We've got an integrator who equips connector factories, and they want an enclosed automatic assembly cell that they can fit into one customer's plant. People there push contacts into housings by hand, and too many connectors leave with a contact missing or loose. The cell takes loose housings and reeled contacts, fits the contacts and locks them in. It looks at every connector, tests it electrically and throws out the bad ones. Good ones come out in counted lots of 300, kept apart. We need at least 35 a minute, and room for an hour's output before anyone has to take lots away. Expect to build about 20 a year, mid-priced: it has to run reliably, but nobody pays for show.

The connector is fixed. The housing is 20 x 14 x 16 mm and weighs 4 g, with four ways at 5 mm and a rib along the top. The contacts come on 0.25 mm brass strip, also at 5 mm pitch. The customer reckons 10 N to push one home. After that, two small lances on each contact get folded down through a window in the top of the housing, at about 250 N for all four ways.

On site there's 3.3 x 1.25 m of floor, 2.3 m of clear height, and a floor that takes 1,200 kg for the whole thing. Everything goes up in a goods lift 2.5 m long and 1.3 m wide. There's a 230 V single-phase 16 A socket and 6 bar air. It needs a CE mark, and nothing dangerous may move while a guard door is open. We're a special-machine builder with two fitters to a cell, and at this number there's no money for moulds or castings, so buy catalogue units where you can.

The designer's answer:

**One and a half seconds for everything**

Thirty-five a minute is 1.71 s a connector. I design for 1.5 s, which is 40 a minute. Loading, inserting, folding, inspection, testing and unloading can't follow each other in that time, so each gets its own station and all work at once.

The slowest are the loader and the unloader. Each makes two traverses of 145 mm at 600 mm/s and four lifts of 45 mm at 400 mm/s: 2 x 0.242 + 4 x 0.1125 = 0.93 s. That leaves 0.57 s for jaws, valves and damping.

**A dial rather than a line**

The stations need about 160 mm between them. Eight in a line would take 7 x 160 = 1.12 m, plus a way back for the empty nests. A dial 444 mm across carries eight nests on a 210 mm radius, 161 mm apart, and brings them back by itself.

A bought cam indexer turns it and locks it in dwell. The cam makes one turn a step at 270 degrees/s, or 1.33 s, and moves the dial during half of that. Dial and nests have about 0.3 kg m2. With a peak acceleration of six times angle over time squared, 6 x 0.785 rad / 0.67² x 0.3 is 3 N m, against 130 N m at the dial. The gearmotor hangs under the deck and drives through a belt and a torque limiter.

**Housings upright, across two cabinets**

The whole cell is 3.0 m long and the lift is 2.5 m. So the feeder is a cabinet of its own, and the main body with its overhanging track is 2.21 m.

A vibratory bowl sorts the housings by their rib. An upright one keeps its centre about 2 mm inside a 9 mm ledge, and its shoulder passes under a cam on the wall. An upside-down one is pushed 4.2 mm inward and falls back. The track then carries 40 x 20 mm a minute, only 13 mm/s.

The risk is the hand-over between cabinets. Two dowelled plates tie them together, and the bowl's drive stands on four M12 studs in 22 mm holes, which give 5 mm each way. The outlet is set 0.5 mm above the track, across a 2 mm gap, after docking.

**Four contacts at one stroke**

Strip and housing share the 5 mm pitch, so I cut four contacts together and push them in together. One at a time would need four cycles in 1.5 s.

With brass at 300 N/mm² in shear, the carrier takes (6 - 2.2) x 0.25 x 300 = 285 N. The four 0.8 mm tabs take 240 N. They part one after the other, so a twin 25 mm air slide with 442 N is enough, including the 20 N of the sprung pad that holds the contacts. The pusher needs 4 x 10 = 40 N and its slide gives 181 N.

The cutting gap is 0.03 mm. Die and punch are hardened tool steel. The die's window is wire-eroded from its ground dowel holes, and the stripper is dowelled to the die and guides the punch.

**Folding lances without bending the dial**

Folding takes 250 N, and the sprung hold-down adds 35 N. A 32 mm air cylinder would push that hard, but by itself it can't show that a lance was missing. A 400 W servo on a 16 x 5 ball screw, with a load cell behind the tool, records force against position. It gives 1.27 x 2π / 0.005 x 0.9 = 1,400 N, and the drive limits the peak to 2,000 N.

At that peak the dial would put 2,000 x 0.21 = 420 N m on the indexer. An anvil therefore stands 0.15 mm under the dial and catches it. The press is a C-frame whose screw lies 52 mm behind the tool, which makes a couple of 104 N m. Two guide blocks on each of two rails, 70 mm apart, take 743 N each of their 16 kN. The arm sees 104,000 / (20 x 30² / 6) = 35 N/mm² beside the nut's bore, easy for C45 steel.

**Lots into cans, with little height to fall**

Twelve cans hold 12 x 300 connectors, or 90 minutes at 40 a minute. A lot is 300 x 4.5 cm³ = 1.3 l of housings. Loosely heaped, with 40 % of air between them, that is 2.2 l of a can's 2.7 l.

A swinging spout over fixed cans would have to start above their centre, 550 mm from the unloader. At a 28 degree slope that costs 290 mm of fall, and I have 135 mm. So the chute is fixed and short, and the cans ride past it on a carousel. A gate ahead of the chute tips rejects into a bin.

**Base, guard and doors**

The base is welded from 60 mm square steel tube. Walls are 4 mm thick, and 5 mm where hinges, catches or the contact reel are fixed. The process deck is 19.5 mm ground steel, about 140 kg, and is the datum for every station. The indexer and the stands sit on a dowel and a diamond pin each; the press lies against three jack screws. The carousel's deck is aluminium, which saves 98 kg.

The guard is slotted aluminium profile with polycarbonate panes. Its posts and rails need only sawing, drilling and tapping, which suits 20 a year. Sheet parts are laser-cut and folded, and station parts are milled from plate. Nothing needs a mould or a casting.

**Power, air and leads**

The load is about 2 kW, or 9 A. Mains gear stands in a walled bay whose door stays bolted while the isolator is on. The 24 V controls have a panel of their own. Air is regulated to 0.5 MPa and runs to three valve terminals beside the stations, so the tubes to the slides are short. Leads for the carousel's fixed centre table rise through its hollow spindle.

**Building and servicing**

1. Weld and coat both cabinets, then fit indexer, gearmotor and strip shoe to the process deck and lower both decks.
2. Mount the press, then the dial. Set the stands on the deck by their pins, then screw the bench-built inserter and handling units to them.
3. Lower the guard, dock the feeder and set the bowl.
4. Hang the upper doors, lay the roof and slide in the two wired panels.

Die, stripper and punch come out as one set, once the pad's holder is off and the die's three screws and the punch's two are out. Each electrical panel comes out through its own door.

**Check against the brief**

- 35 a minute: to be tested. The motions add up to 40, with average speeds assumed.
- Lots of 300 and an hour's output: to be tested. Twelve lots last 90 minutes, if 300 connectors settle in a can as reckoned.
- Floor and height: met, at 3.00 x 1.13 m and 2.07 m with doors shut and the mains lead counted in. Open doors reach up to 0.83 m out from the cabinets' faces, and the customer has yet to confirm that room.
- Lift: met, at 2.21 x 1.13 m for the larger cabinet.
- 1,200 kg: estimated at 1,000 kg, to be weighed.
- Socket: not shown. The 9 A assume a power factor of 1, and drives and power supplies have less; their input currents have to be added up against 16 A.
- Air pressure: met, at 0.5 MPa. Air consumption is to be tested.
- Guard doors: eight coded switches cover all eleven upper doors of the main body and cut drives and air. Stopping times are to be tested. Magnets hold these doors, not locks; too long a run-down would call for locks. The feeder and base doors have no such switch, so this need stays open: the feeder and reel doors must get one, unless a risk assessment clears the motion behind them.
- CE mark: open, until risk assessment, electrical and EMC tests and technical file are done.
- Checking every connector: open. The four probes only feel that a contact is there, and pass no current through it; the customer must say whether that is enough. If not, the test station needs probes that do.
- No moulds or castings: met.
- Mid price: not costed.
- Two fitters to a cell: not shown; the hours have to be worked out.

Weak spots that stay open:

- The 300 mm coil of contacts holds about 50,600 mm² / 1.5 mm = 34 m. That is 1,700 connectors, or 42 minutes, so the reel needs a visit before the cans do. An hour takes a 342 mm coil, to be asked of the customer.
- The bowl has no hopper and must be topped up by hand. If the customer won't, it needs one.
- The small springs in the hold-down have an estimated fatigue margin of only 1.3, still to be tested.

design.py (build123d, millimetres) builds the pieces and their assembly, and ends with product, the parts list, where each made piece names the folder of its shop programs. Its other words: bodies: what moves as one, the first standing still; joins: how the copies of a body hold; joints: a tree, each at 0 in the pose drawn; stops: copies that meet at the end of a range; couples: gears, screws, belts and cables; followers: pushed along until they touch; springs: their two ends; cables: drawn only; order: each copy with the way it comes from, and how far; show: about six seconds of the product at work; yearly: how many are made in a year; spec: the ratings, loads, sizes and flows of such a product; drives: what moves each axis; tools: tool points with their payload. Part 1 of 7:

FILE: design.py
"""Enclosed connector assembly cell.

A bowl and a linear track bring housings to an escapement. A loader sets them on an eight-nest dial, which takes them
past the contact inserter, the staking press, the camera and the test head. An unloader drops them on a gate, which tips
rejects into a bin and sends good ones down a chute into one of twelve canisters on a carousel.
x runs right, y to the back and z up, from the main body's front left corner.
"""

import math
from collections import defaultdict
from contextlib import contextmanager

from build123d import *


UP, DOWN = Vector(0, 0, 1), Vector(0, 0, -1)
RIGHT, LEFT = Vector(1, 0, 0), Vector(-1, 0, 0)
BACK, FRONT = Vector(0, 1, 0), Vector(0, -1, 0)
ORIGIN = [(0, 0, 0)]
CUT = Mode.SUBTRACT

# ISO metric threads, clearance holes and screw heads
PITCH = {3: 0.5, 4: 0.7, 5: 0.8, 6: 1, 8: 1.25, 10: 1.5, 12: 1.75, 16: 2}
CLEAR = {3: 3.4, 4: 4.5, 5: 5.5, 6: 6.6, 8: 9, 10: 11, 12: 13.5, 16: 17}
COUNTERBORE = {4: 8, 5: 10, 6: 11, 8: 15, 10: 18}
CAP_HEAD = {3: (5.5, 2.5), 4: (7, 3), 5: (8.5, 4), 6: (10, 5), 8: (13, 6), 10: (16, 8), 16: (24, 14)}  # head, key
BUTTON_HEAD = {4: (7.6, 2.5), 5: (9.5, 3), 8: (14, 5)}
PANE_WASHERS, PANE_WASHER_T = {4: (4.3, 12), 5: (5.3, 15)}, 1  # ISO 7093
JACK_STUD, JACK_NUT, JACK_WASHER, PRESS_WASHER = 90, (12, 18, 10.8), (13, 35, 5), (10.5, 20, 2)  # M12 with ISO 4032 nuts; DIN 6340 and ISO 7089
DIAMOND_PIN, DIAMOND_TIGHT, DIAMOND_PLAY = (7, 8), 0.03, 0.03  # a diamond pin's shank and head, the shank's interference (H7/u6) and the head's play
SHIM, SHIMS = 1, {"Bed shim": (22, 30), "Track shim": (30, 60)}  # peeled or stacked in steps of 0.05

# Main base
WIDTH, DEPTH, ROOF = 1900, 1000, 1800
STEP = 950  # where the deck steps down
UNDERSIDE, DECK, LOW_DECK, DECK_T = 130, 850, 610, 20
TUBE, TUBE_WALL, TAPPED_WALL, SHEET = 60, 4, 5, 1.5
GROUND_DECK_T = DECK_T - 0.5  # the process deck is ground flat on top
SILL, HIGH_TOP, LOW_TOP = UNDERSIDE + TUBE, DECK - GROUND_DECK_T, LOW_DECK - DECK_T
SPAN = DEPTH - 2 * TUBE
TALL_OPENING = ((STEP - 3 * TUBE) / 2, HIGH_TOP - TUBE - SILL)
SHORT_OPENING = ((WIDTH - STEP - 2 * TUBE) / 2, LOW_TOP - TUBE - SILL)
SHORT_MULLION = STEP + SHORT_OPENING[0] + TUBE / 2
TALL_MID, SHORT_MID = SILL + TALL_OPENING[1] / 2, SILL + SHORT_OPENING[1] / 2
RETURN, DOOR_GAP = 15, 2  # a panel's flange, and the gap round a door
TALL_HINGES, SHORT_HINGES, FEEDER_HINGES, OPERATOR_HINGES = (TALL_MID - 235, TALL_MID + 235), (245, 487), (696, 1116), (913, 1562)
HINGE, HINGE_PITCH, LEAF, PIVOT, NUT_PLATE_T, DOOR_RIB = 50, 30, 3.5, 6.5, 5, (760, 6)
DOOR_SWINGS = {  # until a door meets its neighbour, or its hinge's leaves meet
    "feeder door": 193.5, "left door 1": 186, "left door 2": 180.5, "rear door 1": 180, "rear door 2": 186, "front door 1": 180.5, "front door 2": 172,
    "sorter door 1": 186, "sorter door 2": 173.5, "right door 1": 186, "right door 2": 186, "operator door": 192.5, "reel door": 179,
    "panel door": 178, "store door": 178, "air door": 193}
CATCH_RISE, CATCH_DEPTH, STRAP_RISE = 100, 27, 130  # from the handle's height and behind the face
STRAP_BOW = 65  # a door's earth strap bows out from the post, with slack for the whole swing
HANDLE_HOLES, HANDLE_INSET = [(16, -30), (16, 30)], 38
PAD_T, FOOT_INSET, FEEDER_FOOT_INSET, CASTOR_INSET = 12, 45, 50, 165
MIDDLE_FEET_X, MIDDLE_FEET, MIDDLE_CASTORS = 650, (-330, 330), (60, 220)
DECK_PAD, DECK_PAD_T = 70, 12
RECESS, RECESS_AT, RECESS_SLOPE = (312, 257, 80), (24, 0), 48
AIR_UNIT_AT, AIR_UNIT_HOLES, AIR_BOWLS, AIR_AXIS = (28, 35), [(-12, 38), (12, 38)], (-41, 41), 36
AIR_PORT, SIGHT_TURN = 66, -40
AIR_GROMMETS = [(-AIR_PORT, 0), (AIR_PORT, 0), (AIR_BOWLS[0], 0), (-126, 0)]  # inlet, outlet, dump valve and spare
FAN_PLACES, FAN_CUT, FAN_PITCH, ISOLATOR_AT, MAINS_AT = [(-290, -180), (300, 140)], 116, 125, (-280, 170), (-280, 60)
HATCH, HATCH_SCREWS, REAR_HATCH_AT = (360, 300), (386, 260), (-15, 105)
FEEDER_LEADS, GLAND_Z = (730, 780), 240  # the bowl's lead and the feeder's earth
FLOOR, REEL_BAY_DEPTH = SILL + SHEET, 660
RISER_H, RISER_GROMMETS, RISER_GROMMET_Z = HIGH_TOP - TUBE - FLOOR, {"post": 250, "signals": 310, "links": 370, "carousel": DEPTH / 2, "air": 600}, 225
FLOOR_CLIPS = {"post": (1100, 1470, 1740), "signals": (1100, 1300), "links": (1100, 1300), "carousel": (1100, 1330), "air": (1100, 1420, 1740)}
SHELF_Z, SHELF_W, SIDE_SHELF, SIDE_SHELVES, REAR_SHELF = 714, 66, 266, (535, 803), 790  # cable shelves
CLIP_RISE, CLIP_BORE, EYE_BORE, BUNDLE_R = 15, 22, 18, 6.5
TIES, TIE_W, TIE_T, TIE_INSET, TIE_SCREWS = (225, 600), 80, 8, 30, (-24, 24)  # the cabinets' docking

# Guard
POST, RAIL, SLOT, SLOT_DEPTH, LIP, CORE, KEY_HOLE = 60, 30, 8.2, 9, 2.2, 6.8, 6.5
EAVES = ROOF - RAIL
PROCESS_SPAN, OPERATOR_SPAN = STEP - POST, WIDTH - STEP - 2 * POST
PROCESS_MID, OPERATOR_MID = POST + PROCESS_SPAN / 2, WIDTH - POST - OPERATOR_SPAN / 2
LEFT_TRANSOM, REAR_TRANSOM = 1250, 1120  # undersides
SILL_SCREW_INSET, PANE_GRIP, FIXED_PANE, DOOR_PANE, PANE_SET_BACK = 80, 8.5, 8, 5, 10
HINGE_GAP, KNUCKLE, HINGE_BAR = 3.5, (-1.75, 3.2), (12, 25)
MEETING_GAP = {PROCESS_SPAN: 3, OPERATOR_SPAN: 3, SPAN: 6}
GUARD_HINGE_INSET, STRIKER_INSET, GUARD_HANDLE_INSET = 95, 45, 73
KEY_ROOM = ((2.5, 19.5), (-23.5, -2.5))  # the door profile's chamber for corner keys
GUARD_DOORS = {  # the opening's width, and its lower edge
    "Front": (PROCESS_SPAN, DECK + RAIL), "Rear": (PROCESS_SPAN, REAR_TRANSOM + RAIL), "Left": (SPAN, LEFT_TRANSOM + RAIL),
    "Right": (SPAN, LOW_DECK + RAIL), "Sorter": (OPERATOR_SPAN, LOW_DECK + RAIL)}
ROOF_SCREWS = [(x, y) for x in (120, 680, WIDTH - 680, WIDTH - 120) for y in (RAIL / 2, DEPTH - RAIL / 2)]
TOWER_AT, TOWER_D, TOWER_FOOT, TOWER_BODY, TOWER_TIER = (1760, 105), 44, 64, 37, 57
PARTITION_MID, PARTITION_SCREWS, PARTITION_CABLE = (DECK + EAVES) / 2, (-360, 360), (425, 440)
POST_RUN_X = WIDTH - POST + 14  # the cables behind the front right post

# Operator's door; places are from its middle
GLAZING_T, GLAZING_MID = 10, (LOW_DECK + RAIL + EAVES) / 2
GLAZING_HANDLE = -368
LOW_STRIKER, POST_SWITCH_T = (14 - OPERATOR_SPAN / 2, 700 - GLAZING_MID), 18
STRIKERS = [(GLAZING_HANDLE, EAVES - DOOR_GAP - RAIL / 2 - GLAZING_MID), LOW_STRIKER]
MONITOR, MONITOR_AT, VESA = (470, 290, 50), (0, 378), 100
YOKE_SPAN, YOKE_HEIGHT, YOKE_T, YOKE_SCREWS, YOKE_SPARE_HOLES = 508, 150, 2, (550, 90), 132
TOUCH, TOUCH_AT, TOUCH_CUT, TOUCH_SCREWS = (272, 208), (0, 56), (236, 172), (256, 192)
BUTTON_X, BUTTON_TOP, BUTTON_PITCH, BUTTON_HOLE = 221, 130, 49.5, 22.3
BUTTON_WALL, BUTTON_NOTCH = 5, (3.2, 13)  # IEC 60947-5-1: a panel of 1 to 6 mm, and a notch against turning
BOX, BOX_AT, BOX_SCREWS, BOX_LOCK, BOX_CABLE = (440, 175, 51), (-10, -194), (400, 120), (0, 73), (150, 0)
BOX_PLATE_T, COMPUTER_SCREWS, SPACER_LENGTH = 5, [(-160, 0), (40, 0)], 45

# Feeder cabinet
FEEDER, FEEDER_X, FEEDER_TUBE = 900, -1080, 40
TABLE_T, LID_T, FEEDER_TOP = 6, 4, 1216
TABLE = LOW_TOP + TABLE_T
FEEDER_SPAN = FEEDER - 2 * FEEDER_TUBE
STAND_OPENING, HOOD_OPENING = LOW_TOP - UNDERSIDE - 2 * FEEDER_TUBE, FEEDER_TOP - TABLE - 2 * FEEDER_TUBE
STAND_MID, HOOD_MID = (LOW_TOP + UNDERSIDE) / 2, (FEEDER_TOP + TABLE) / 2
LID_SCREW_PITCH, TABLE_CABLE = 600, (300, 250)
FEEDER_GAP, BOWL_X = -FEEDER_X - FEEDER, 200  # the bowl stands near the outlet wall
BOWL_R, BOWL_T, BOWL_FOOT, BOWL_RIM, BOWL_SEAT, BOWL_GATE = 232, 2, 858, 1040, 888, 28
SPIRAL_R, SPIRAL, SPIRAL_PITCH, SPIRAL_TURNS, BOWL_FEET, BOWL_CONE = 225, (14, 3), 49, 3, 160, (40, 200)
BOWL_PLATE, BOWL_PLATE_T, BOWL_PLATE_Z, BOWL_JACKS, BOWL_JACK_HOLE = 380, 12, TABLE + 32, 330, 22  # the bowl is set 5 mm each way, and in tilt
BOWL_DRIVE_Z = BOWL_PLATE_Z + BOWL_PLATE_T
BOWL_LUGS, BOWL_LUG, BOWL_LUG_T, BOWL_LUG_R = 6, ((222, 262), 50), 6, 248  # they raise the bowl's rocking from 50 to 110 Hz

# Work path and dial. A station's origin lies under its nest, with x outward and y anticlockwise.
HOUSING, WAYS, WAY_PITCH, WORK = (14, 20, 16), 4, 5, 1014  # the connector, and the height that it stands on
SHOULDER, RIB, CAVITY, CAVITY_Z, WINDOW, WINDOW_DEPTH = 12.2, 5, (2.6, 1.6), 10, 2.4, 10.5
FUNNEL, CAVITY_FLOOR = (1.5, 0.6), WORK + CAVITY_Z - CAVITY[1] / 2  # a cavity mouth's length and widening a side
CONTACT, STRIP_T, TAB, BARB = (13.5, 2.5, 1.5), 0.25, 0.8, (10, 11.5, 0.1)  # a box folded from strip; a barb's start, end and height
LANCE, LANCE_FOLD, ROOF_GAP = (1.05, 1.4), 70, 4  # two lances in its floor face each other under a gap in its roof
DIAL_AT, NEST_R, NESTS, DIAL_R, DIAL_Z, DIAL_T = (525, 600), 210, 8, 222, 985, 15
DIAL_SPIGOT, DIAL_BOLT_R, DIAL_DOWEL = 60, 65, (0, 50)
NEST_H, NEST_W, NEST_SCREWS, NEST_DOWELS = 14, 44, [(-22, -12), (-22, 12)], [(0, -17), (0, 17)]
NEST_Z, POCKET, LEAD_IN, NEST_FLOAT = DIAL_Z + DIAL_T, 6, 1, 0.15
NEST_WALL_X, NEST_WALL, NEST_RELIEF = -HOUSING[0] / 2 - NEST_FLOAT, (7, 18, 6), 4  # the depth stop for housing and contacts
LOAD, SEATED, INSERT, PRESS, INSPECT, TEST, UNLOAD, EMPTY = 270, 225, 180, 135, 90, 45, 0, 315
INDEXER, INDEXER_H, INDEXER_BOLTS, CAM_AT = 250, 115, 214, (75, 55)
CAM_D, CAM_L, TURRET_D, TURRET_Z = 74, 60, 110, (12, 100)  # the roller-gear cam, and the turret into whose waist it reaches
BELT_Y, PULLEY_D, GEARMOTOR_DROP, GEARMOTOR_Y, GEARMOTOR_FEET = 155, 60, 96, 80, (110, 60)
MOTOR_GAP, STUD, STUD_GRIP = 13, 55, 16  # the gearmotor's jack nuts give 5 mm to fit the belt and 5 to tension it
DIAL_BELT = DECK + CAM_AT[1] - HIGH_TOP + MOTOR_GAP + GEARMOTOR_DROP  # between its pulleys' centres
BELT_GUARD, BELT_GUARD_SCREWS, INDEXER_DOWELS = (90, 158, 46), [(-25, 37), (25, 37)], [(-110, 0), (110, 0)]
TRACK, TRACK_W, TRACK_Z, TRACK_END, SHAKE = 815, 26, 972, 513.5, 0.4
TRACK_X, LANE, FLARE, HANDOVER = TRACK_END - TRACK, HOUSING[0] + 0.6, (25, 2), 2  # a mouth's length and widening a side, and the gap before it
TRACK_FLOOR, BOWL_EXIT, LEDGE_Z, SPIRAL_END = WORK + 0.2 - TRACK_Z, WORK + 0.7, WORK + 1, WORK + 1.5  # each hand-over steps down
BOWL_START, BOWL_WASHER_T, OUTLET_FLOOR, OUTLET_SEAM = SPIRAL_END - SPIRAL_PITCH * SPIRAL_TURNS, 6, 4, 0.5
WIPER_AT, LEDGE_AT, SELECTOR_AT = 100, 60, 30  # degrees before the outlet
LEDGE_W, SCALLOP_R, SELECTOR_REACH, GAUGE_H = 9, 150, 4.2, SHOULDER + 0.5
VIBRATOR_X, VIBRATOR_H, VIBRATOR_SCREWS, VIBRATOR_FEET = 155, TRACK_Z - DECK - SHIM, (-60, 60), (-105, 105)
LONG_COVER, SHORT_COVER, COVER_SCREW_INSET, COVER_SCREW_Z, TRACK_SENSOR_X = (-40, 355), (397, 495), 20, 30, 376

# Stands and bought slides
FOOT_T, STAND_W, STAND_T, STAND_SCREWS, FOOT_SCREWS, STAND_DOWELS = 15, 70, 20, (-12, 12), (-27, 27), [(-27, 0), (27, 0)]
STAND_Z, STAND_TOP = DECK + FOOT_T, 1150
SLIDES = {"Short": (12, 20), "Feed": (12, 22), "Lift": (12, 45), "Insert": (16, 30), "Shear": (25, 10)}  # bore, stroke
SLIDE_SECTION = {12: (40, 30, 19), 16: (50, 36, 24), 25: (70, 46, 33)}  # width, height, height of the body
TABLE_ROWS, TABLE_COLUMNS = (12, 36), (-12, 12)  # M4 holes, back from the body's front
GUIDE_H, BLOCK_L, BLOCK_HOLES, GUIDE_PITCH = 28, 61, 26, 60  # ball guide size 15
THROTTLES, GRIPPER_PORTS, GRIPPER_SWITCH = (12, 45), (-10, -36), -23
VALVES, VALVE_PITCH, VALVE_SCREWS = 4, 18, (-52, 52)

# Loader and unloader
JAW_SPARE, JAW_OPEN = 0.5, 2.5  # a jaw's stroke to each side of where it meets the housing
TRAVERSE, LIFT, JAW_STROKE, UNLOADER_OUT, ESCAPE = 145, SLIDES["Lift"][1], JAW_SPARE + JAW_OPEN, 30, SLIDES["Short"][1]
BEAM_X, BEAM_Y, BEAM_Z, BEAM_H, BEAM_T, END_T = (-45, 190), 88, 1125, 50, 15, 10
CARRIAGE_W, CARRIAGE_T = 60, 10
CARRIAGE_Y = BEAM_Y - GUIDE_H - CARRIAGE_T
TRAVERSE_RAIL, RODLESS_AT, SHOCK_AT, SLIDER_SCREWS, END_SCREWS = 230, (76, 44), (55, 13), (-17, 17), (-13, 13)
HANDLING_STAND_X, BEAM_SCREWS, LIFT_Z, GRIPPER_Z, GRIPPER_SCREWS = 120, (50, 30), 1150, 1120, (-9, 9)
JAW_PINION, JAW_FACE, JAW_SCREWS, FINGER_TIP, FINGER_BACK = 4, 12, (-68.5, -61.5), -98, 19
FINGER_PAD, FINGER_PAD_STEM, FINGER_PAD_HOLE, FINGER_PAD_Z = (6, 1), (3.6, 6), 3.4, FINGER_TIP + 4  # diameter and length of head and stem
FINGER_FACE = HOUSING[1] / 2 - JAW_SPARE + FINGER_PAD[1]
ESCAPE_AT, SHUTTLE_Z = (161, 51, 985), 990
TRACK_Y = DIAL_AT[1] - NEST_R - TRAVERSE - ESCAPE
OUTLET = TRACK_X - HANDOVER - OUTLET_SEAM - (FEEDER_X + FEEDER / 2 + BOWL_X)
CHUTE_SLOPE, CHUTE_W, CHUTE_RUN, CHUTE_SCREWS = 28, 53, (32, 245), [(42, 30), (62, 30)]
GATE_Z, GATE_L, GATE_W, GATE_DROP, GATE_SWING, GATE_SCREWS = 985, 80, 44, 20, 60, (-9, 9)
CHUTE_SPACER, SOLENOID_SCREWS, BIN, BIN_X = 55, (-11, 11), (120, 120, 55), 85
BRACKET_Y = CHUTE_W / 2 + CHUTE_SPACER
SOLENOID_L = BRACKET_Y - GATE_W / 2
STAND_EYES, CARRIAGE_EYE = (1030, 1125), (-12, 1245)
HANDLING_VALVES = (110, 215)

# Inserter
BED_Z, BED_T, BED_STANDS = 987.5, 15, [(142, -42), (142, 42)]
BED_STAND_TOP = BED_Z - BED_T - SHIM
GUIDE_X, GUIDE_END, STRIP_Z, STRIP_X, CARRIER_X = (13.5, 56), 175, 1025, (16, 36), (30, 36)
DIE_W, DIE_T, DIE_SCREWS, DIE_DOWELS = 96, 8.5, [(21, -41), (47, -41), (47, 41)], [(47, -28), (47, 28)]  # the screws stand clear of the shear slide
DIE_X, NOSE_T, NOSE_ROOT = (HOUSING[0] / 2 + 0.8, GUIDE_X[1]), 4, 1  # the guide nose reaches over the nest to the housing
GUIDE_SCREWS, STRIP_COVER_SCREWS = [(25, 60), (25, 140)], [(46, 60), (46, 105)]
PILOT_D, CUT_Y, SHEAR_GAP = 2.2, 11, 0.03  # the carrier is cut through a pilot hole
DIE_WINDOW = [((CARRIER_X[0] - SHEAR_GAP, CARRIER_X[1] + 1.6), (-CUT_Y, CUT_Y)),
              ((CARRIER_X[0] - SHEAR_GAP - 1.6, CARRIER_X[0] + 4), (CUT_Y - 2.9, CUT_Y))]  # the second clears the punch's corner
DIE_CORNER, DIE_DOWEL_D, DIE_STOCK = 1.4, 4, 0.15
START_HOLE, WIRE_START = 3.2, (sum(CARRIER_X) / 2, 0)  # for threading the eroding wire
CHANNEL, LAND_DROP, HEADROOM, STRIP_COVER_T, STRIPPER_T, PUNCH_PLAY = (2.8, STRIP_Z - CAVITY_FLOOR), 0.4, 1.9, 8, 14, 0.015
PUNCH_Y, PUNCH_POINT, PUNCH_STOCK = (CUT_Y - WAYS * WAY_PITCH, CUT_Y - SHEAR_GAP), 25, 0.15
SLOT_X, SLOT_Y = [(low - PUNCH_PLAY, high + PUNCH_PLAY) for low, high in (CARRIER_X, PUNCH_Y)]
SLOT_RELIEFS = [((SLOT_X[0] - 1.6, SLOT_X[1] + 1.6), (y, y + 3)) for y in (SLOT_Y[0], SLOT_Y[1] - 3)]  # they clear the punch's corners
INSERT_X, PUSHER_T, SHEAR_Z, BRIDGE_X, BRIDGE_SCREWS, PUNCH_Z = 100, 1.2, 1075, 86, (-40, 40), 1031
SHOULDER_SCREW, SHOULDER_THREAD, SHOULDER_HEAD, SPRING_BORE = (5, 40), (4, 6), (9, 4), 9  # they guide the shear's pad and the press's hold-down
PAD_SPRING = {"wire": 0.9, "outer": 8.5, "active_coils": 13, "free_length": 34, "fitted_length": 28}  # 1.2 N/mm
SHEAR_PAD, SHEAR_PAD_AT, SHEAR_PAD_TRAVEL, SHEAR_PAD_GUIDES = (10, 19, 21), (21, 0, PUNCH_Z + 1), 4, [(0, -5.5), (0, 5.5)]
HOLDER_T, HOLDER_Z = 16, SHEAR_PAD_AT[2] + SHEAR_PAD[2] + SHEAR_PAD_TRAVEL
SCRAP_AT, SCRAP_TUBE, SCRAP_BEND, SCRAP_FLANGE_T, SCRAP_SCREWS = (35.5, 1), (30, 1.5), 90, 3, [(0, -30), (0, 30)]
SCRAP_RUN = [(0, 0, 152), (0, 0, -45), (-150, 0, -225), (-150, -115, -465)]  # from the deck's underside, past the reel
SCRAP_BIN, SCRAP_BIN_AT = (120, 400, 150), (130, 400)  # 4.5 l lie under the tube's mouth: 18 hours
PAWL_X, PAWL_D, FEED_OVERRUN, INSERTER_VALVES = 33, 2, 0.3, (205, 200)
PAWL_SETBACK = round(FEED_OVERRUN - (PILOT_D - PAWL_D) / 2, 1)  # behind the pilot holes, so that the stroke ends with the contacts over their channels
STOP_PAWL_Y, FEED_PAWL_Y = CUT_Y + 12 * WAY_PITCH + PAWL_SETBACK, CUT_Y + 30 * WAY_PITCH + PAWL_SETBACK
FEED = WAYS * WAY_PITCH + FEED_OVERRUN  # the slide overruns four pitches both ways, so that each pawl drops into its hole; its adjuster sets this end
FEED_BACK, FEED_AT = round(SLIDES["Feed"][1] - FEED, 1), (80, FEED_PAWL_Y + sum(TABLE_ROWS) / 2 - FEED)
REEL_POST_X, REEL_AT, COIL_R, STRIP_BEND, REEL_BORE, REEL_CORE = 350, (430, 480), 150, 120, 25, 160
REEL_SEAT, REEL_W, BRAKE_WASHER_T = 17, 28, 4
BRAKE_SPRING = {"wire": 2.5, "outer": 32, "active_coils": 4, "free_length": 35, "fitted_length": 24}  # 41 N, for 2 N of drag on the strip
STRIP_DROP = DIAL_AT[1] - REEL_AT[0] + COIL_R - 1
SHOE_W, CHEEK_T, SHOE_SCREWS, CHEEK_SCREWS = 20.5, 2, (215, 280), [(200, 140), (285, 55)]

# Press
PRESS_STROKE, OVERTRAVEL, PRESS_BASE_T, COLUMN_X, COLUMN_T, COLUMN_TOP = 50, 2, 25, 122, 25, 1185
ANVIL_Z, ANVIL_GAP, TOMMY_Z = 920, 0.15, 45  # the dial springs 0.27 under 2000 N
COLUMN_Z, PRESS_HOME = DECK + PRESS_BASE_T, PRESS_STROKE - OVERTRAVEL  # where the contacts are staked
STAKE_D, STAKE_DEPTH, STAKE_REACH, STAKE_GRIP = 1.2, 1.2, 17, 10  # the depth is from the cavity's floor
TOOL, TOOL_DOWELS, TOOL_GUIDE = (56, 34), [(-20, 0), (20, 0)], 6.03
STAKE_HEAD, PUNCH_PLATE_SCREWS = (3, 2), [(-10, 0), (10, 0)]
TOOL_Z = CAVITY_FLOOR - STAKE_DEPTH + STAKE_REACH + PRESS_HOME
HOLD_DOWN_T, HOLD_DOWN_TRAVEL, HOLD_DOWN_GUIDES = 6, 12, [(-19, -10), (19, 10)]
HOLD_DOWN_ARCH = (HOUSING[1] + 6, HOUSING[2] - POCKET + 0.1)  # the room between its feet
SCREW_X, SCREW_LEAD, THRUST_Z, THRUST_BOLT_R, SERVO_BOLT_R, NUT_BOLT_R, SERVO_SPACER = 52, 5, 872, 26, 35, 19, 52
THRUST_RELIEF = 0.5  # under the thrust housing's flange and spigot
PRESS_RAIL, PRESS_RAIL_Z, PRESS_RAILS, RAM_H, RAM_T, ARM_Z, ARM_T, BUMPER_H = 230, 1065, (-42, 42), 135, 12, 1135, 30, 14
RAM_BLOCKS = (-35, 35)  # two to a rail: the 104 N m of the peak force are 743 N on each, of a static rating of 16 kN
RAM_Z = COLUMN_TOP - BUMPER_H - OVERTRAVEL - RAM_H / 2
RAM_X, SERVO_PLUGS, LOAD_CELL_H = COLUMN_X - GUIDE_H - RAM_T, (-60, -140), 20
TOOL_H, PRESS_BASE_X, PRESS_BASE_W, PRESS_BOLT_HOLE = ARM_Z - LOAD_CELL_H - TOOL_Z - STAKE_GRIP, (-20, 175), 120, 13
JACK_BLOCK, JACK_GAP, JACK_BLOCK_SCREWS, JACK_SCREW = (20, 44, 22), 4, (-14, 14), (6, 35)
PRESS_JACKS = [(PRESS_BASE_X[1], 0, 0), (40, -PRESS_BASE_W / 2, -90), (150, -PRESS_BASE_W / 2, -90)]  # where each bears on the base, and its turn
PRESS_BOLTS = [(x, y) for x in (15, 162) for y in (-45, 45)]
COLUMN_BOLTS, CROWN_SCREWS, ARM_SCREWS, ARM_SCREW_Z = (-35, 35), (-18, 18), (-14, 14), ARM_Z + 10
BUMPER_X, STOP_BLOCK, STOP_SCREWS = RAM_X + RAM_T / 2, (44, 48, 30), (-14, 14)
STOP_Z = RAM_Z - RAM_H / 2 - PRESS_STROKE - BUMPER_H - STOP_BLOCK[2] / 2

# Camera and test head
CAMERA_REACH, CAMERA_SKEW, CAMERA_POST, CAMERA_POST_H, CLAMP_T, CLAMP_W, CLAMP_SCREW = 107, 10, 30, 480, 20, 44, 23
CAMERA_Z, LAMP_Z = 1245, 1100
TEST_X, TEST_Z = 55, 1067
TESTER, TESTER_AT, TESTER_POSTS = (190, 120, 150), (685, 120), (-82, 82)
BOARD, BOARD_HOLES, BOARD_X, BOARD_LIFT, BOARD_TERMINALS = (100, 80, 1.6), (90, 70), -22, 10, 43
GROMMET_HOLE, SMALL_GROMMET = 40, 14
DECK_GROMMETS = {"loader": (840, 280), "unloader": (770, 900), "inserter": (90, 810), "camera": (570, 905), "tester": (737, 120)}
LOW_GROMMET = (1810, RISER_GROMMETS["post"])
DECK_RUN_X, DECK_CLIPS = 55, (530, 660)  # the lines to the inserter's valves

# Laser sensors for the housings and the strip
SENSOR_X, SENSOR_T, SENSOR_H, SENSOR_SCREWS, SENSOR_Z = (-8, 42), 18, 40, (24, 36), 1072
SENSOR_POST_X, SENSOR_POST_T, SENSOR_POST_SCREWS = (18, 44, 82), 15, (57, 74)
STRIP_SENSOR_AT, SHUTTLE_SENSOR_Y, SENSOR_CLIPS = (27, 197.5), 55, [(240, 475), (745, 560)]

# Carousel; heights are from the low deck
CAROUSEL_AT, CANISTERS, CANISTER_R, CAROUSEL_TURN = (OPERATOR_MID, DEPTH / 2), 12, 330, 15
CANISTER_D, CANISTER_H, CANISTER_T = 135, 196, 1.2
DISC_R, DISC_Z, DISC_T, SEAT_T, SEAT_SCREW_R = 405, 16, 8, 6, 270
HUB_Z, HUB_H, HUB_BOLT_R, WHEEL_BOLT_R = DISC_Z + DISC_T, 156, 53, 39.5
SPINDLE_H, SPINDLE_D, SPINDLE_BORE, SPINDLE_FOOT_R, SPINDLE_TOP_R, CENTRE_T = 212, 40, 20, 29, 15, 10
WHEEL_D, PINION_D, BELT_TAKE_UP, STEPPER_AT, STEPPER_HOLES = 160, 32, 4, (0, 135), 69.6  # NEMA 34
GEARHEAD, STEPPER_H = 10, 200
LINER, SPINDLE_BUNDLE_R = (17.9, 19.9, DECK_T + SPINDLE_H + CENTRE_T + 6), 5.3  # EN 60423 conduit 20; it keeps the leads off every metal edge
TABLE_EARTH, SORTER_EARTH = (95, 30), (1200, RISER_GROMMETS["air"])
LIGHT_BAR_AT, READER_AT, IONISER_AT = (-95, -25), (65, -80), (170, -35)
CENTRE_UNITS = {"Canister sensor": (LIGHT_BAR_AT, 20), "Home sensor": (READER_AT, 28), "Ioniser": (IONISER_AT, 40)}  # place, screws
SAMPLE_AT, SAMPLE_SCREWS, SAMPLE_BLOCK_H, SAMPLE_PLATE_T, SAMPLE_PITCH = (1775, 160), (-40, 40), 45, 10, 21

# The electrical panel stands behind the right tall door and the 24 V control panel behind the store door; each passes through its door. Places are from a panel's middle
PANEL, PANEL_AT, PANEL_SCREWS = (330, 560), (708, 250, 480), ((-150, 150), (-116, 124))
CONTROL, CONTROL_AT, CONTROL_SCREWS = (385, 270), (1168, 170, 370), ((-110, 110), (-122, 122))
PANEL_T, BRACKET_W, BRACKET_LEGS = 4, 40, (STEP / 2 + 15, STEP - TUBE / 2)
DUCT_ROWS, DIN_ROWS, DRIVE_ROW, PANEL_RUN, RUN_SCREWS, DUCT_PITCH = (258, 95, -88), (175, 3), -200, 330, (-140, 140), 25
CONTROL_DUCTS, CONTROL_ROWS, CONTROL_RUN = (90, -90), (0,), 380
POWER_UNITS = {  # width, height, depth, row, places
    "Terminal strip": (75, 60, 50, 0, [-120]), "Breakers": (72, 82, 72, 0, [-40]), "Mains filter": (45, 90, 70, 0, [28]), "Contactor": (45, 78, 85, 0, [83, 133]),
    "Power supply": (60, 110, 115, 1, [-130]), "Stepper supply": (60, 110, 115, 1, [-65]), "Stepper driver": (45, 100, 95, 1, [-7.5]),
    "Safety relay": (90, 100, 110, 1, [65]), "Fuse terminals": (45, 60, 50, 1, [137.5])}
CONTROL_UNITS = {
    "PLC": (95, 100, 75, 0, [-140]), "IO module": (48, 100, 75, 0, [-66, -16, 34, 84]), "Bridge module": (30, 100, 75, 0, [125]), "Network switch": (45, 100, 75, 0, [165])}
DIN_UNITS = {**POWER_UNITS, **CONTROL_UNITS}
DRIVE_UNITS = {"Feeder controller": (80, 100, [-120, -30]), "Inverter": (70, 120, [55]), "Servo drive": (55, 150, [127.5])}
DRIVE_H, DRIVE_SCREWS, DRIVE_SOCKETS, EARTH_AT, DUCT_H, DUCT_FLOOR = 126, (-70, 70), (40, 0, -40), (-95, 222), 60, 2.5


# ---------------------------------------------------------------- Patterns and features

def at(origin, z=UP, x=None):
    """A place with its z axis, and if it matters its x axis, along the given ways."""
    return Plane(origin, x_dir=x or (BACK if abs(Vector(z).X) > 0.9 else RIGHT), z_dir=z).location


def corners(width, height, z=0, about=(0, 0)):
    return [(about[0] + i * width / 2, about[1] + j * height / 2, z) for i in (-1, 1) for j in (-1, 1)]


def ring(radius, count, z=0, start=0, about=(0, 0)):
    turns = [math.radians(start + 360 * k / count) for k in range(count)]
    return [(about[0] + radius * math.cos(a), about[1] + radius * math.sin(a), z) for a in turns]


def row(count, pitch):
    return [(k - (count - 1) / 2) * pitch for k in range(count)]


def grid(columns, rows, z=0):
    return [(x, y, z) for x in columns for y in rows]


def level(points, z, about=(0, 0)):
    return [(p[0] + about[0], p[1] + about[1], z) for p in points]


def moved(place, points):
    return [tuple((place * Pos(*p)).position) for p in points]


def station(angle):
    return Pos(*DIAL_AT) * Rot(0, 0, angle) * Pos(NEST_R, 0)


def block(x, y, z, mode=Mode.ADD, corner=0):
    """A block; each size is (from, to) or a centred length. corner rounds the edges along z."""
    (x0, x1), (y0, y1), (z0, z1) = [s if isinstance(s, tuple) else (-s / 2, s / 2) for s in (x, y, z)]
    with BuildSketch(Plane.XY.offset(z0)) as plan:
        with Locations(((x0 + x1) / 2, (y0 + y1) / 2)):
            if corner:
                RectangleRounded(x1 - x0, y1 - y0, corner)
            else:
                Rectangle(x1 - x0, y1 - y0)
    extrude(plan.sketch, z1 - z0, mode=mode)


def prism(points, length, plane=Plane.XY, corner=0, mode=Mode.ADD):
    with BuildSketch(plane) as outline:
        Polygon(*points, align=None)
        if corner:
            fillet(outline.vertices(), corner)
    extrude(outline.sketch, length, dir=plane.z_dir, mode=mode)


def turned(*profile):
    """A body of revolution about z, from (radius, z) corners."""
    with BuildSketch(Plane.XZ) as half:
        Polygon(*profile, align=None)
    revolve(half.sketch, Axis.Z)


def rod(d, length, points=ORIGIN, way=UP, mode=Mode.ADD):
    with Locations(*[at(p, way) for p in points]):
        Cylinder(d / 2, length, align=(Align.CENTER, Align.CENTER, Align.MIN), mode=mode)


def hexagon(flats, z, mode=Mode.ADD):
    prism([p[:2] for p in ring(flats / math.sqrt(3), 6)], z[1] - z[0], Plane.XY.offset(z[0]), mode=mode)


def drill(d, depth, points=ORIGIN, way=DOWN):
    """Plain holes; at a thread's diameter, holes that are tapped right through."""
    rod(d, depth, points, way, CUT)


def tap(m, depth, points=ORIGIN, way=DOWN):
    """Blind tapped holes, drilled three pitches deeper than the thread."""
    drill(m, depth, points, way)
    drill(round(m - PITCH[m], 1), depth + math.ceil(3 * PITCH[m]), points, way)


def counterbore(m, depth, points, way=DOWN):
    drill(CLEAR[m], depth, points, way)
    drill(COUNTERBORE[m], m + 0.5, points, way)


def countersink(m, depth, points):
    """Seats for ISO 10642 heads."""
    drill(CLEAR[m], depth, points)
    with Locations(*points):
        Cone(m / 2, 1.12 * m, 0.62 * m, align=(Align.CENTER, Align.CENTER, Align.MAX), mode=CUT)


def folded(plane, points, length, t=SHEET):
    """Sheet folded along a middle line, with an inside radius of one thickness."""
    with BuildSketch(plane) as section:
        with BuildLine():
            FilletPolyline(*points, radius=1.5 * t)
        trace(line_width=t)
    extrude(section.sketch, length / 2, dir=plane.z_dir, both=True)


def tray(width, height, depth=RETURN, t=SHEET):
    """A panel with its face on z = 0 and four flanges behind it."""
    for plane, across, along in ((Plane.XZ, width, height), (Plane.YZ, height, width)):
        half = (across - t) / 2
        folded(plane, [(-half, -depth), (-half, -t / 2), (half, -t / 2), (half, -depth)], along - 4 * t, t)


def tube(length, size=TUBE, wall=TUBE_WALL):
    block(size, size, (0, length), corner=wall)
    block(size - 2 * wall, size - 2 * wall, (0, length), CUT)


def hinge_taps(heights, foot, side, size=TUBE):
    drill(5, TAPPED_WALL, [(side * (size - HINGE_PITCH) / 2, -size / 2, z + s - foot) for z in heights for s in row(2, HINGE_PITCH)], BACK)


def catch_taps(middle, foot, side, size=TUBE):
    drill(5, TAPPED_WALL, [(side * size / 2, CATCH_DEPTH - size / 2, middle + CATCH_RISE + s - foot) for s in row(2, HINGE_PITCH)], LEFT * side)


def slotted(length, size=RAIL):
    """Aluminium profile of the 30 series, slot 8."""
    cells = row(size // RAIL, RAIL)
    half = [(SLOT / 2, 0), (SLOT / 2, -LIP), (8.25, -LIP), (8.25, -5.2), (4.45, -SLOT_DEPTH)]
    with BuildSketch() as section:
        RectangleRounded(size, size, 2)
        with Locations(*[Rot(0, 0, 90 * k) * Pos(c, size / 2) for k in range(4) for c in cells]):
            Polygon(*[(-x, y) for x, y in half], *half[::-1], align=None, mode=CUT)
        with Locations(*[(x, y) for x in cells for y in cells]):
            Circle(CORE / 2, mode=CUT)
        if size > RAIL:
            Rectangle(52, 9, mode=CUT)
            Rectangle(9, 52, mode=CUT)
            Rectangle(27, 27, rotation=45, mode=CUT)
    extrude(section.sketch, length)


def key_holes(rails, ways):
    """Let a hex key through a post to the end screws of the rails that begin at these heights."""
    for way in ways:
        drill(KEY_HOLE, POST, [Vector(-RAIL / 2, -RAIL / 2, z - rails[0] + RAIL / 2) - way * RAIL / 2 for z in rails], way)


def guard_rail(length):
    slotted(length)
    drill(8, 22, way=UP)
    drill(8, 22, [(0, 0, length)])


def sill_holes(length):
    places = [(0, RAIL / 2, z) for z in (SILL_SCREW_INSET, length - SILL_SCREW_INSET)]
    drill(CLEAR[5], RAIL, places, FRONT)
    drill(9, LIP + 0.5, places, FRONT)


def door_size(kind):
    span, foot = GUARD_DOORS[kind]
    return (span - MEETING_GAP[span]) / 2 - HINGE_GAP, EAVES - foot - 2 * DOOR_GAP


def door_member(length):
    """Mitred door profile along x: its outer edge on y = 0, its face on z = 0."""
    groove = (-PANE_SET_BACK - DOOR_PANE - 0.2, -PANE_SET_BACK + 0.2)
    prism([(-length / 2, 0), (length / 2, 0), (length / 2 - RAIL, RAIL), (RAIL - length / 2, RAIL)], RAIL, Plane.XY.offset(-RAIL))
    for y, z in (KEY_ROOM, ((22, RAIL), groove), ((22, 27.5), (-7.5, -2.5)), ((22, 27.5), (-27.5, -17.5))):
        block(length, y, z, CUT)


def door_rail(kind):
    width = door_size(kind)[0]
    door_member(width)
    drill(4, RAIL + KEY_ROOM[1][0], [(x, RAIL / 2, -RAIL) for x in row(2, width - 2 * STRIKER_INSET)], UP)


def door_stile(kind):
    height = door_size(kind)[1]
    door_member(height)
    drill(5, RAIL + KEY_ROOM[1][0], [(x + s, RAIL / 2, -RAIL) for x in row(2, height - 2 * GUARD_HINGE_INSET) for s in row(2, HINGE_PITCH)], UP)


def door_pane(kind):
    width, height = door_size(kind)
    block(width - 45, height - 45, (-DOOR_PANE, 0), corner=4)
    drill(CLEAR[4], DOOR_PANE, level(HANDLE_HOLES, 0, (GUARD_HANDLE_INSET - width / 2, 0)))


def door_holes(width, middle, hinges, handle=None, depth=SHEET):
    """For a door that is drawn with its hinges at +x."""
    drill(CLEAR[5], depth, [((width - HINGE_PITCH) / 2, z + s - middle, 0) for z in hinges for s in row(2, HINGE_PITCH)])
    if handle:
        drill(CLEAR[4], depth, level(HANDLE_HOLES, 0, (handle, 0)))


def steel_door(opening, middle, hinges):
    tray(opening[0] - 2 * DOOR_GAP, opening[1] - 2 * DOOR_GAP)
    door_holes(opening[0], middle, hinges, HANDLE_INSET - opening[0] / 2)


def hatch_opening(x=0, y=0):
    block((x - HATCH[0] / 2, x + HATCH[0] / 2), (y - HATCH[1] / 2, y + HATCH[1] / 2), (-SHEET, 0), CUT, 15)
    drill(CLEAR[5], SHEET, corners(*HATCH_SCREWS, 0, (x, y)))


def stand(top):
    block(STAND_W, STAND_T, (0, top - STAND_Z))
    tap(8, 16, [(x, 0, 0) for x in STAND_SCREWS], UP)
    drill(6, 12, level(STAND_DOWELS, 0), UP)  # reamed


def shelf(length, back):
    """Carries cables on z = 0, with holes for their ties; its back lies on y = 0."""
    folded(Plane.YZ, [(-SHEET / 2, back), (-SHEET / 2, -SHEET / 2), (SHEET / 2 - SHELF_W, -SHEET / 2), (SHEET / 2 - SHELF_W, -RETURN)], length)
    drill(7, SHEET, [(x, y - SHELF_W / 2, 0) for x in row(length // 100 + 1, 100) for y in row(2, 36)])


def mounting_plate(size, screw_lines, rows):
    """Tapped for a rail or a duct in each row."""
    block(*size, (-PANEL_T, 0), corner=5)
    drill(CLEAR[5], PANEL_T, grid(*screw_lines))
    drill(4, PANEL_T, grid(RUN_SCREWS, rows))


def flared_lane(length, floor, height, flares):
    """A channel for the housings along x, whose mouth is wider by flares at -y and +y."""
    half = LANE / 2
    prism([(0, -half - flares[0]), (FLARE[0], -half), (length, -half), (length, half), (FLARE[0], half), (0, half + flares[1])], height, Plane.XY.offset(floor), mode=CUT)


def strip_arch(radius, top, width):
    """Stands on the deck, about the centre of the strip's bend."""
    centre = (STRIP_DROP - STRIP_BEND, STRIP_Z - STRIP_BEND - DECK)
    start, foot, crown = GUIDE_END + 1, *[centre[0] + math.sqrt(max(0, radius ** 2 - (z - centre[1]) ** 2)) for z in (0, top)]
    with BuildSketch(Plane.YZ) as side:
        with BuildLine():
            Polyline((crown, top), (start, top), (start, 0), (foot, 0))
            ThreePointArc((foot, 0), (centre[0] + radius, centre[1]), (crown, top))
        make_face()
    extrude(side.sketch, width / 2, both=True)


def spring_guides(points, depth, way=UP):
    """Holes for the shoulder screws of a sprung plate to slide in."""
    drill(SHOULDER_SCREW[0] + 0.1, depth, points, way)


def coil(spring):
    """The room that a spring takes at its fitted length."""
    rod(spring["outer"], spring["fitted_length"])
    drill(spring["outer"] - 2 * spring["wire"], spring["fitted_length"], way=UP)


def slide_length(kind):
    return SLIDES[kind][1] + 60


def slide_screws(kind):
    """The two M5 holes under a slide, back from its front."""
    return [slide_length(kind) - 53, slide_length(kind) - 15]


def table_holes(kind, rows=TABLE_ROWS):
    return [(-x, y, SLIDE_SECTION[SLIDES[kind][0]][1]) for x in rows for y in TABLE_COLUMNS]


def guide_holes(length):
    return row(length // GUIDE_PITCH + 1, GUIDE_PITCH)


def ram_screws(x, z=0):
    return [(x, y + u, z + s + v) for y in PRESS_RAILS for s in RAM_BLOCKS for u, v, _ in corners(BLOCK_HOLES, BLOCK_HOLES)]


def sensor_screws(y):
    return [(x, y, SENSOR_H / 2) for x in SENSOR_SCREWS]


def sensor_post_screws(z):
    return [(x, (SENSOR_T + SENSOR_POST_T) / 2, z) for x in SENSOR_POST_SCREWS]


def lug_screws(z):
    return ring(BOWL_LUG_R, BOWL_LUGS, z, 180 / BOWL_LUGS)


def deck_bolts(left, right):
    return corners(right - left - 2 * TUBE - DECK_PAD, SPAN - DECK_PAD, 0, ((left + right) / 2, DEPTH / 2))


def button_places():
    return [(BUTTON_X, BUTTON_TOP - k * BUTTON_PITCH, 0) for k in range(4)]


def cover_screws(run):
    return [run[0] + COVER_SCREW_INSET, run[1] - COVER_SCREW_INSET]


HANDLING_STAND = Pos(HANDLING_STAND_X, BEAM_Y + BEAM_T + STAND_T / 2)
TEST_STAND = Pos(TEST_X + STAND_T / 2, 0) * Rot(0, 0, 90)
JACK_PLACES = [station(PRESS) * Pos(x, y) * Rot(0, 0, turn) * Pos(JACK_GAP + JACK_BLOCK[0] / 2, 0) for x, y, turn in PRESS_JACKS]
SCRAP_DROP = moved(station(INSERT), [SCRAP_AT])[0][:2]
SENSOR_POSTS = [station(SEATED), station(EMPTY), station(INSERT) * Pos(*STRIP_SENSOR_AT)]
SHUTTLE_SENSOR = at((TRAVERSE + ESCAPE, SHUTTLE_SENSOR_Y, WORK + SENSOR_T / 2), BACK, LEFT)
LUG_TURNS = [Rot(0, 0, (k + 0.5) * 360 / BOWL_LUGS) for k in range(BOWL_LUGS)]
CAMERA_ARM = station(INSPECT) * Rot(0, 0, CAMERA_SKEW)
GATE = Pos(TRAVERSE, 0, GATE_Z) * Rot(0, CHUTE_SLOPE, 0)

CHUTE = GATE * Pos(0, 0, -GATE_DROP - SHEET - 1)
GEARMOTOR_AT = (DIAL_AT[0] + CAM_AT[0], DIAL_AT[1] + GEARMOTOR_Y)
STRIP_MID = DIAL_AT[0] - NEST_R - sum(STRIP_X) / 2
FRONT_SILL_SCREWS, REAR_SILL_SCREWS = [[(PROCESS_MID + x, y, 0) for x in row(2, PROCESS_SPAN - 2 * SILL_SCREW_INSET)] for y in (RAIL / 2, DEPTH - 1.5 * RAIL)]
SORTER_SILL_SCREWS = corners(OPERATOR_SPAN - 2 * SILL_SCREW_INSET, DEPTH - RAIL, 0, (OPERATOR_MID, DEPTH / 2))
LID_SCREWS = corners(LID_SCREW_PITCH, FEEDER - FEEDER_TUBE) + corners(FEEDER - FEEDER_TUBE, LID_SCREW_PITCH)
TABLE_HOLDS = corners(FEEDER - FEEDER_TUBE, FEEDER - FEEDER_TUBE)
VALVE_PORTS = [(x, y, 52) for x in row(VALVES, VALVE_PITCH) for y in row(2, 24)]
VALVE_INPUTS = [(x, -40, 30) for x in row(VALVES, VALVE_PITCH) + [39, -39]]
VALVE_SUPPLY = [(x, 44, 32) for x in row(4, 22)]  # bus plug, air in, air out and the solenoids' switched 24 V


# ---------------------------------------------------------------- Main base: welded tube, powder coated

def make_front_tall_leg():
    with BuildPart() as part:
        tube(HIGH_TOP - UNDERSIDE, wall=TAPPED_WALL)
        hinge_taps(TALL_HINGES, UNDERSIDE, 1)
    return part.part


def make_rear_tall_leg():
    with BuildPart() as part:
        tube(HIGH_TOP - UNDERSIDE)
    return part.part


def make_front_short_leg():
    with BuildPart() as part:
        tube(LOW_TOP - UNDERSIDE, wall=TAPPED_WALL)
        hinge_taps(SHORT_HINGES, UNDERSIDE, -1)
    return part.part


def make_rear_short_leg():
    with BuildPart() as part:
        tube(LOW_TOP - UNDERSIDE)
    return part.part


def make_front_step_post():
    with BuildPart() as part:
        tube(HIGH_TOP - SILL, wall=TAPPED_WALL)
        hinge_taps(TALL_HINGES, SILL, -1)
        catch_taps(SHORT_MID, SILL, 1)
    return part.part


def make_rear_step_post():
    with BuildPart() as part:
        tube(HIGH_TOP - SILL)
    return part.part


def make_tall_mullion():
    with BuildPart() as part:
        tube(TALL_OPENING[1], wall=TAPPED_WALL)
        for side in (-1, 1):
            catch_taps(TALL_MID, SILL, side)
        catch_taps(TALL_MID - 2 * CATCH_RISE, SILL, 1)  # for the panel door's lock
    return part.part


def make_short_mullion():
    with BuildPart() as part:
        tube(SHORT_OPENING[1], wall=TAPPED_WALL)
        hinge_taps(SHORT_HINGES, SILL, -1)
        catch_taps(SHORT_MID, SILL, 1)
    return part.part


def make_sill_tube():
    with BuildPart() as part:
        tube(WIDTH - 2 * TUBE)
    return part.part


def make_high_tube():
    with BuildPart() as part:
        tube(STEP - 2 * TUBE)
    return part.part


def make_low_tube():
    with BuildPart() as part:
        tube(WIDTH - STEP - TUBE)
    return part.part


def make_cross_tube():
    with BuildPart() as part:
        tube(SPAN)
    return part.part


def make_foot_tube():
    """The middle feet's stems rise into it."""
    with BuildPart() as part:
        tube(SPAN)
        drill(20, TUBE_WALL, [(0, -TUBE / 2, SPAN / 2 + y) for y in MIDDLE_FEET], BACK)
    return part.part


def make_reel_post():
    """Carries the reel's spindle at its side."""
    with BuildPart() as part:
        tube(TALL_OPENING[1], wall=TAPPED_WALL)
        for d, way in ((CLEAR[10], RIGHT), (COUNTERBORE[10], LEFT)):
            drill(d, TAPPED_WALL, [(-way.X * TUBE / 2, 0, REEL_AT[1] - SILL)], way)
    return part.part


def make_foot_pad():
    with BuildPart() as part:
        block((0, 210), 2 * FOOT_INSET, (-PAD_T, 0), corner=4)
        drill(12, PAD_T, [(FOOT_INSET, 0, 0)])
        drill(12, PAD_T, [(CASTOR_INSET, 0, 0)])
    return part.part


def make_middle_pad():
    with BuildPart() as part:
        block(2 * FOOT_INSET, 750, (-PAD_T, 0), corner=4)
        drill(12, PAD_T, [(0, y, 0) for y in MIDDLE_FEET])
        drill(12, PAD_T, [(0, y, 0) for y in MIDDLE_CASTORS])
    return part.part


def make_deck_pad():
    with BuildPart() as part:
        block(DECK_PAD, DECK_PAD, (-DECK_PAD_T, 0), corner=8)
        drill(10, DECK_PAD_T)
    return part.part


def make_base_floor():
    with BuildPart() as part:
        block((TUBE - RETURN, WIDTH - TUBE + RETURN), (TUBE + 6, DEPTH - TUBE - 6), (0, SHEET), corner=3)
        block((REEL_POST_X - 38, REEL_POST_X + 38), (REEL_AT[0] - 38, REEL_AT[0] + 38), (0, SHEET), CUT, 3)
    return part.part


def make_left_panel():
    with BuildPart() as part:
        tray(SPAN, TALL_OPENING[1])
        drill(BUTTON_HOLE, SHEET, [(DEPTH / 2 - y, GLAND_Z - TALL_MID, 0) for y in FEEDER_LEADS])
    return part.part


def make_riser_panel():
    """Shuts the switchgear off from the low bay."""
    with BuildPart() as part:
        tray(SPAN, RISER_H)
        drill(GROMMET_HOLE, SHEET, [(y - DEPTH / 2, RISER_GROMMET_Z - FLOOR - RISER_H / 2, 0) for y in RISER_GROMMETS.values()])
    return part.part


def make_reel_bay_wall():
    """Shuts the reel's bay off from the switchgear: from the mullion round to the left wall, and from floor to deck."""
    with BuildPart() as part:
        height, front, side = HIGH_TOP - FLOOR - 1, STEP / 2 - RETURN, REEL_POST_X - (TUBE + SHEET) / 2
        knee, under_tubes = TUBE + 25, (RISER_H - 3, height)
        folded(Plane.XY.offset(height / 2), [(front, TUBE), (front, knee), (side, knee + front - side), (side, REEL_BAY_DEPTH), (2 * SHEET, REEL_BAY_DEPTH)], height)
        block((0, STEP), (REEL_AT[0] - TUBE / 2 - 1, REEL_AT[0] + TUBE / 2 + 1), under_tubes, CUT)
        block((0, TUBE + 1), (0, DEPTH), under_tubes, CUT)
        drill(42, STEP, [(0, REEL_AT[0], REEL_AT[1] - FLOOR)], RIGHT)
    return part.part


def make_side_shelf():
    with BuildPart() as part:
        shelf(SIDE_SHELF, 45)
    return part.part


def make_rear_shelf():
    with BuildPart() as part:
        shelf(REAR_SHELF, 85)
    return part.part


def make_dock_pad():
    """Welded under a cabinet's sill, whose face is x = 0."""
    with BuildPart() as part:
        block((-FEEDER_TUBE, TIE_INSET + 20), TIE_W, (-PAD_T, 0), corner=4)
        drill(8, PAD_T, [(TIE_INSET, y, 0) for y in TIE_SCREWS])
        drill(6, PAD_T, [(TIE_INSET, 0, 0)])  # reamed
    return part.part


def make_tie_plate():
    """Keeps the feeder's outlet in line with the track."""
    with BuildPart() as part:
        ends = row(2, FEEDER_GAP - 2 * TIE_INSET)
        block(FEEDER_GAP - 20, TIE_W, (0, TIE_T), corner=4)
        drill(CLEAR[8], TIE_T, [(x, y, 0) for x in ends for y in TIE_SCREWS], UP)
        drill(6, TIE_T, [(x, 0, 0) for x in ends], UP)  # reamed
    return part.part


def make_right_panel():
    with BuildPart() as part:
        tray(SPAN, SHORT_OPENING[1])
    return part.part


def make_high_rear_panel():
    with BuildPart() as part:
        tray(STEP - 2 * TUBE, TALL_OPENING[1])
        hatch_opening(*REAR_HATCH_AT)
        drill(FAN_CUT, SHEET, level(FAN_PLACES, 0))
        drill(CLEAR[4], SHEET, [p for fan in FAN_PLACES for p in corners(FAN_PITCH, FAN_PITCH, 0, fan)])
        drill(BUTTON_HOLE, SHEET, level([ISOLATOR_AT, MAINS_AT], 0))
    return part.part


def make_low_rear_panel():
    with BuildPart() as part:
        tray(WIDTH - STEP - TUBE, SHORT_OPENING[1])
        drill(GROMMET_HOLE, SHEET)
    return part.part


def make_tall_door():
    with BuildPart() as part:
        steel_door(TALL_OPENING, TALL_MID, TALL_HINGES)
    return part.part


def make_short_door():
    with BuildPart() as part:
        steel_door(SHORT_OPENING, SHORT_MID, SHORT_HINGES)
    return part.part


def make_air_door():
    with BuildPart() as part:
        steel_door(SHORT_OPENING, SHORT_MID, SHORT_HINGES)
        with Locations(RECESS_AT):
            Box(RECESS[0] - 2 * SHEET, RECESS[1] - 2 * SHEET, 2 * SHEET, mode=CUT)
    return part.part


def make_air_recess():
    """Back and sides of the recess, with a flat top and a floor that slopes out; its rim lies on z = 0."""
    with BuildPart() as part:
        width, height, depth = RECESS
        side, top, back = (width - SHEET) / 2, (height - SHEET) / 2, SHEET / 2 - depth
        low = RECESS_SLOPE - top
        folded(Plane.YZ, [(top, 0), (top, back), (low, back), (-top, -0.5)], width - 4 * SHEET)
        root = low + 1.5 * SHEET * math.tan(math.atan2(-back - 0.5, RECESS_SLOPE) / 2)
        head = height / 2 - 2 * SHEET
        folded(Plane.XZ.offset(-(root + head) / 2), [(-side, 0), (-side, back), (side, back), (side, 0)], head - root)
        for x in (-side, side):
            prism([(root, 0), (3 - top, 0), (root, 6 - depth)], SHEET, Plane.YZ.offset(x - SHEET / 2))
        drill(CLEAR[5], depth, level(AIR_UNIT_HOLES, 0, (AIR_UNIT_AT[0] - RECESS_AT[0], AIR_UNIT_AT[1])))
        drill(SMALL_GROMMET, depth, level(AIR_GROMMETS, 0, (AIR_UNIT_AT[0] - RECESS_AT[0], AIR_UNIT_AT[1])))
    return part.part


def make_nut_plate():
    with BuildPart() as part:
        block(16, HINGE, (-NUT_PLATE_T, 0), corner=2)
        drill(5, NUT_PLATE_T, [(0, y, 0) for y in row(2, HINGE_PITCH)])
    return part.part


def make_door_rib():
    """Stiffens the wide feeder door, and takes its hinge's screws."""
    with BuildPart() as part:
        block((8 - DOOR_RIB[0], 8), HINGE, (-DOOR_RIB[1], 0), corner=3)
        drill(5, DOOR_RIB[1], [(0, y, 0) for y in row(2, HINGE_PITCH)])
    return part.part


def make_hatch():
    """Gives a way to the motors under the deck, and to the bowl drive's screws."""
    with BuildPart() as part:
        block(HATCH[0] + 50, HATCH[1] + 50, (0, SHEET), corner=8)
        drill(CLEAR[5], SHEET, corners(*HATCH_SCREWS), UP)
    return part.part


def make_process_deck():
    """The machine's datum: indexer and stands each sit on a dowel and a diamond pin, and the press lies against three jack screws."""
    with BuildPart() as part:
        block((0, STEP), (0, DEPTH), (-GROUND_DECK_T, 0), corner=2)
        drill(CLEAR[10], GROUND_DECK_T, deck_bolts(0, STEP) + moved(CAMERA_ARM, [(CAMERA_REACH, 0)]))
        drill(5, GROUND_DECK_T, FRONT_SILL_SCREWS + REAR_SILL_SCREWS + level(BELT_GUARD_SCREWS, 0, (GEARMOTOR_AT[0], DIAL_AT[1] + BELT_Y)))
        stands = [station(LOAD) * HANDLING_STAND, station(UNLOAD) * HANDLING_STAND, station(TEST) * TEST_STAND]
        stands += [station(INSERT) * Pos(*p) for p in BED_STANDS]
        drill(8, GROUND_DECK_T, [p for place in stands for p in moved(place, [(0, y) for y in FOOT_SCREWS])])
        drill(6, GROUND_DECK_T, [p for place in stands for p in moved(place, STAND_DOWELS)] + level(INDEXER_DOWELS, 0, DIAL_AT))  # reamed
        drill(5, GROUND_DECK_T, [p for place in JACK_PLACES for p in moved(place, [(0, y) for y in JACK_BLOCK_SCREWS])] + level(SCRAP_SCREWS, 0, SCRAP_DROP))
        drill(SCRAP_TUBE[0] + 2, GROUND_DECK_T, level([SCRAP_DROP], 0))
        drill(5, GROUND_DECK_T, [p for place in SENSOR_POSTS for p in moved(place, sensor_post_screws(0))])
        drill(CLEAR[6], GROUND_DECK_T, [(STRIP_MID, DIAL_AT[1] - y, 0) for y in SHOE_SCREWS])
        drill(8, GROUND_DECK_T, corners(*GEARMOTOR_FEET, 0, GEARMOTOR_AT) + [(VIBRATOR_X + x, TRACK_Y, 0) for x in VIBRATOR_FEET])
        drill(10, GROUND_DECK_T, corners(INDEXER_BOLTS, INDEXER_BOLTS, 0, DIAL_AT) + moved(station(PRESS), PRESS_BOLTS))
        for angle, place in ((LOAD, HANDLING_VALVES), (UNLOAD, HANDLING_VALVES), (INSERT, INSERTER_VALVES)):
            drill(5, GROUND_DECK_T, moved(station(angle) * Pos(*place), [(x, 0) for x in VALVE_SCREWS]))
        drill(5, GROUND_DECK_T, level([(x, 0) for x in TESTER_POSTS], 0, TESTER_AT))
        tap(3, 8, corners(*BOARD_HOLES, 0, (TESTER_AT[0] + BOARD_X, TESTER_AT[1])))
        drill(GROMMET_HOLE, GROUND_DECK_T, level(DECK_GROMMETS.values(), 0))
        drill(95, GROUND_DECK_T, moved(station(PRESS), [(SCREW_X, 0)]))  # for the servo
        with BuildSketch():  # for the belt and the contact strip
            with Locations((GEARMOTOR_AT[0], DIAL_AT[1] + BELT_Y)):
                RectangleRounded(80, 30, 10)
            with Locations((STRIP_MID, REEL_AT[0] - COIL_R)):
                RectangleRounded(44, 40, 10)
        extrude(amount=-GROUND_DECK_T, mode=CUT)
    return part.part
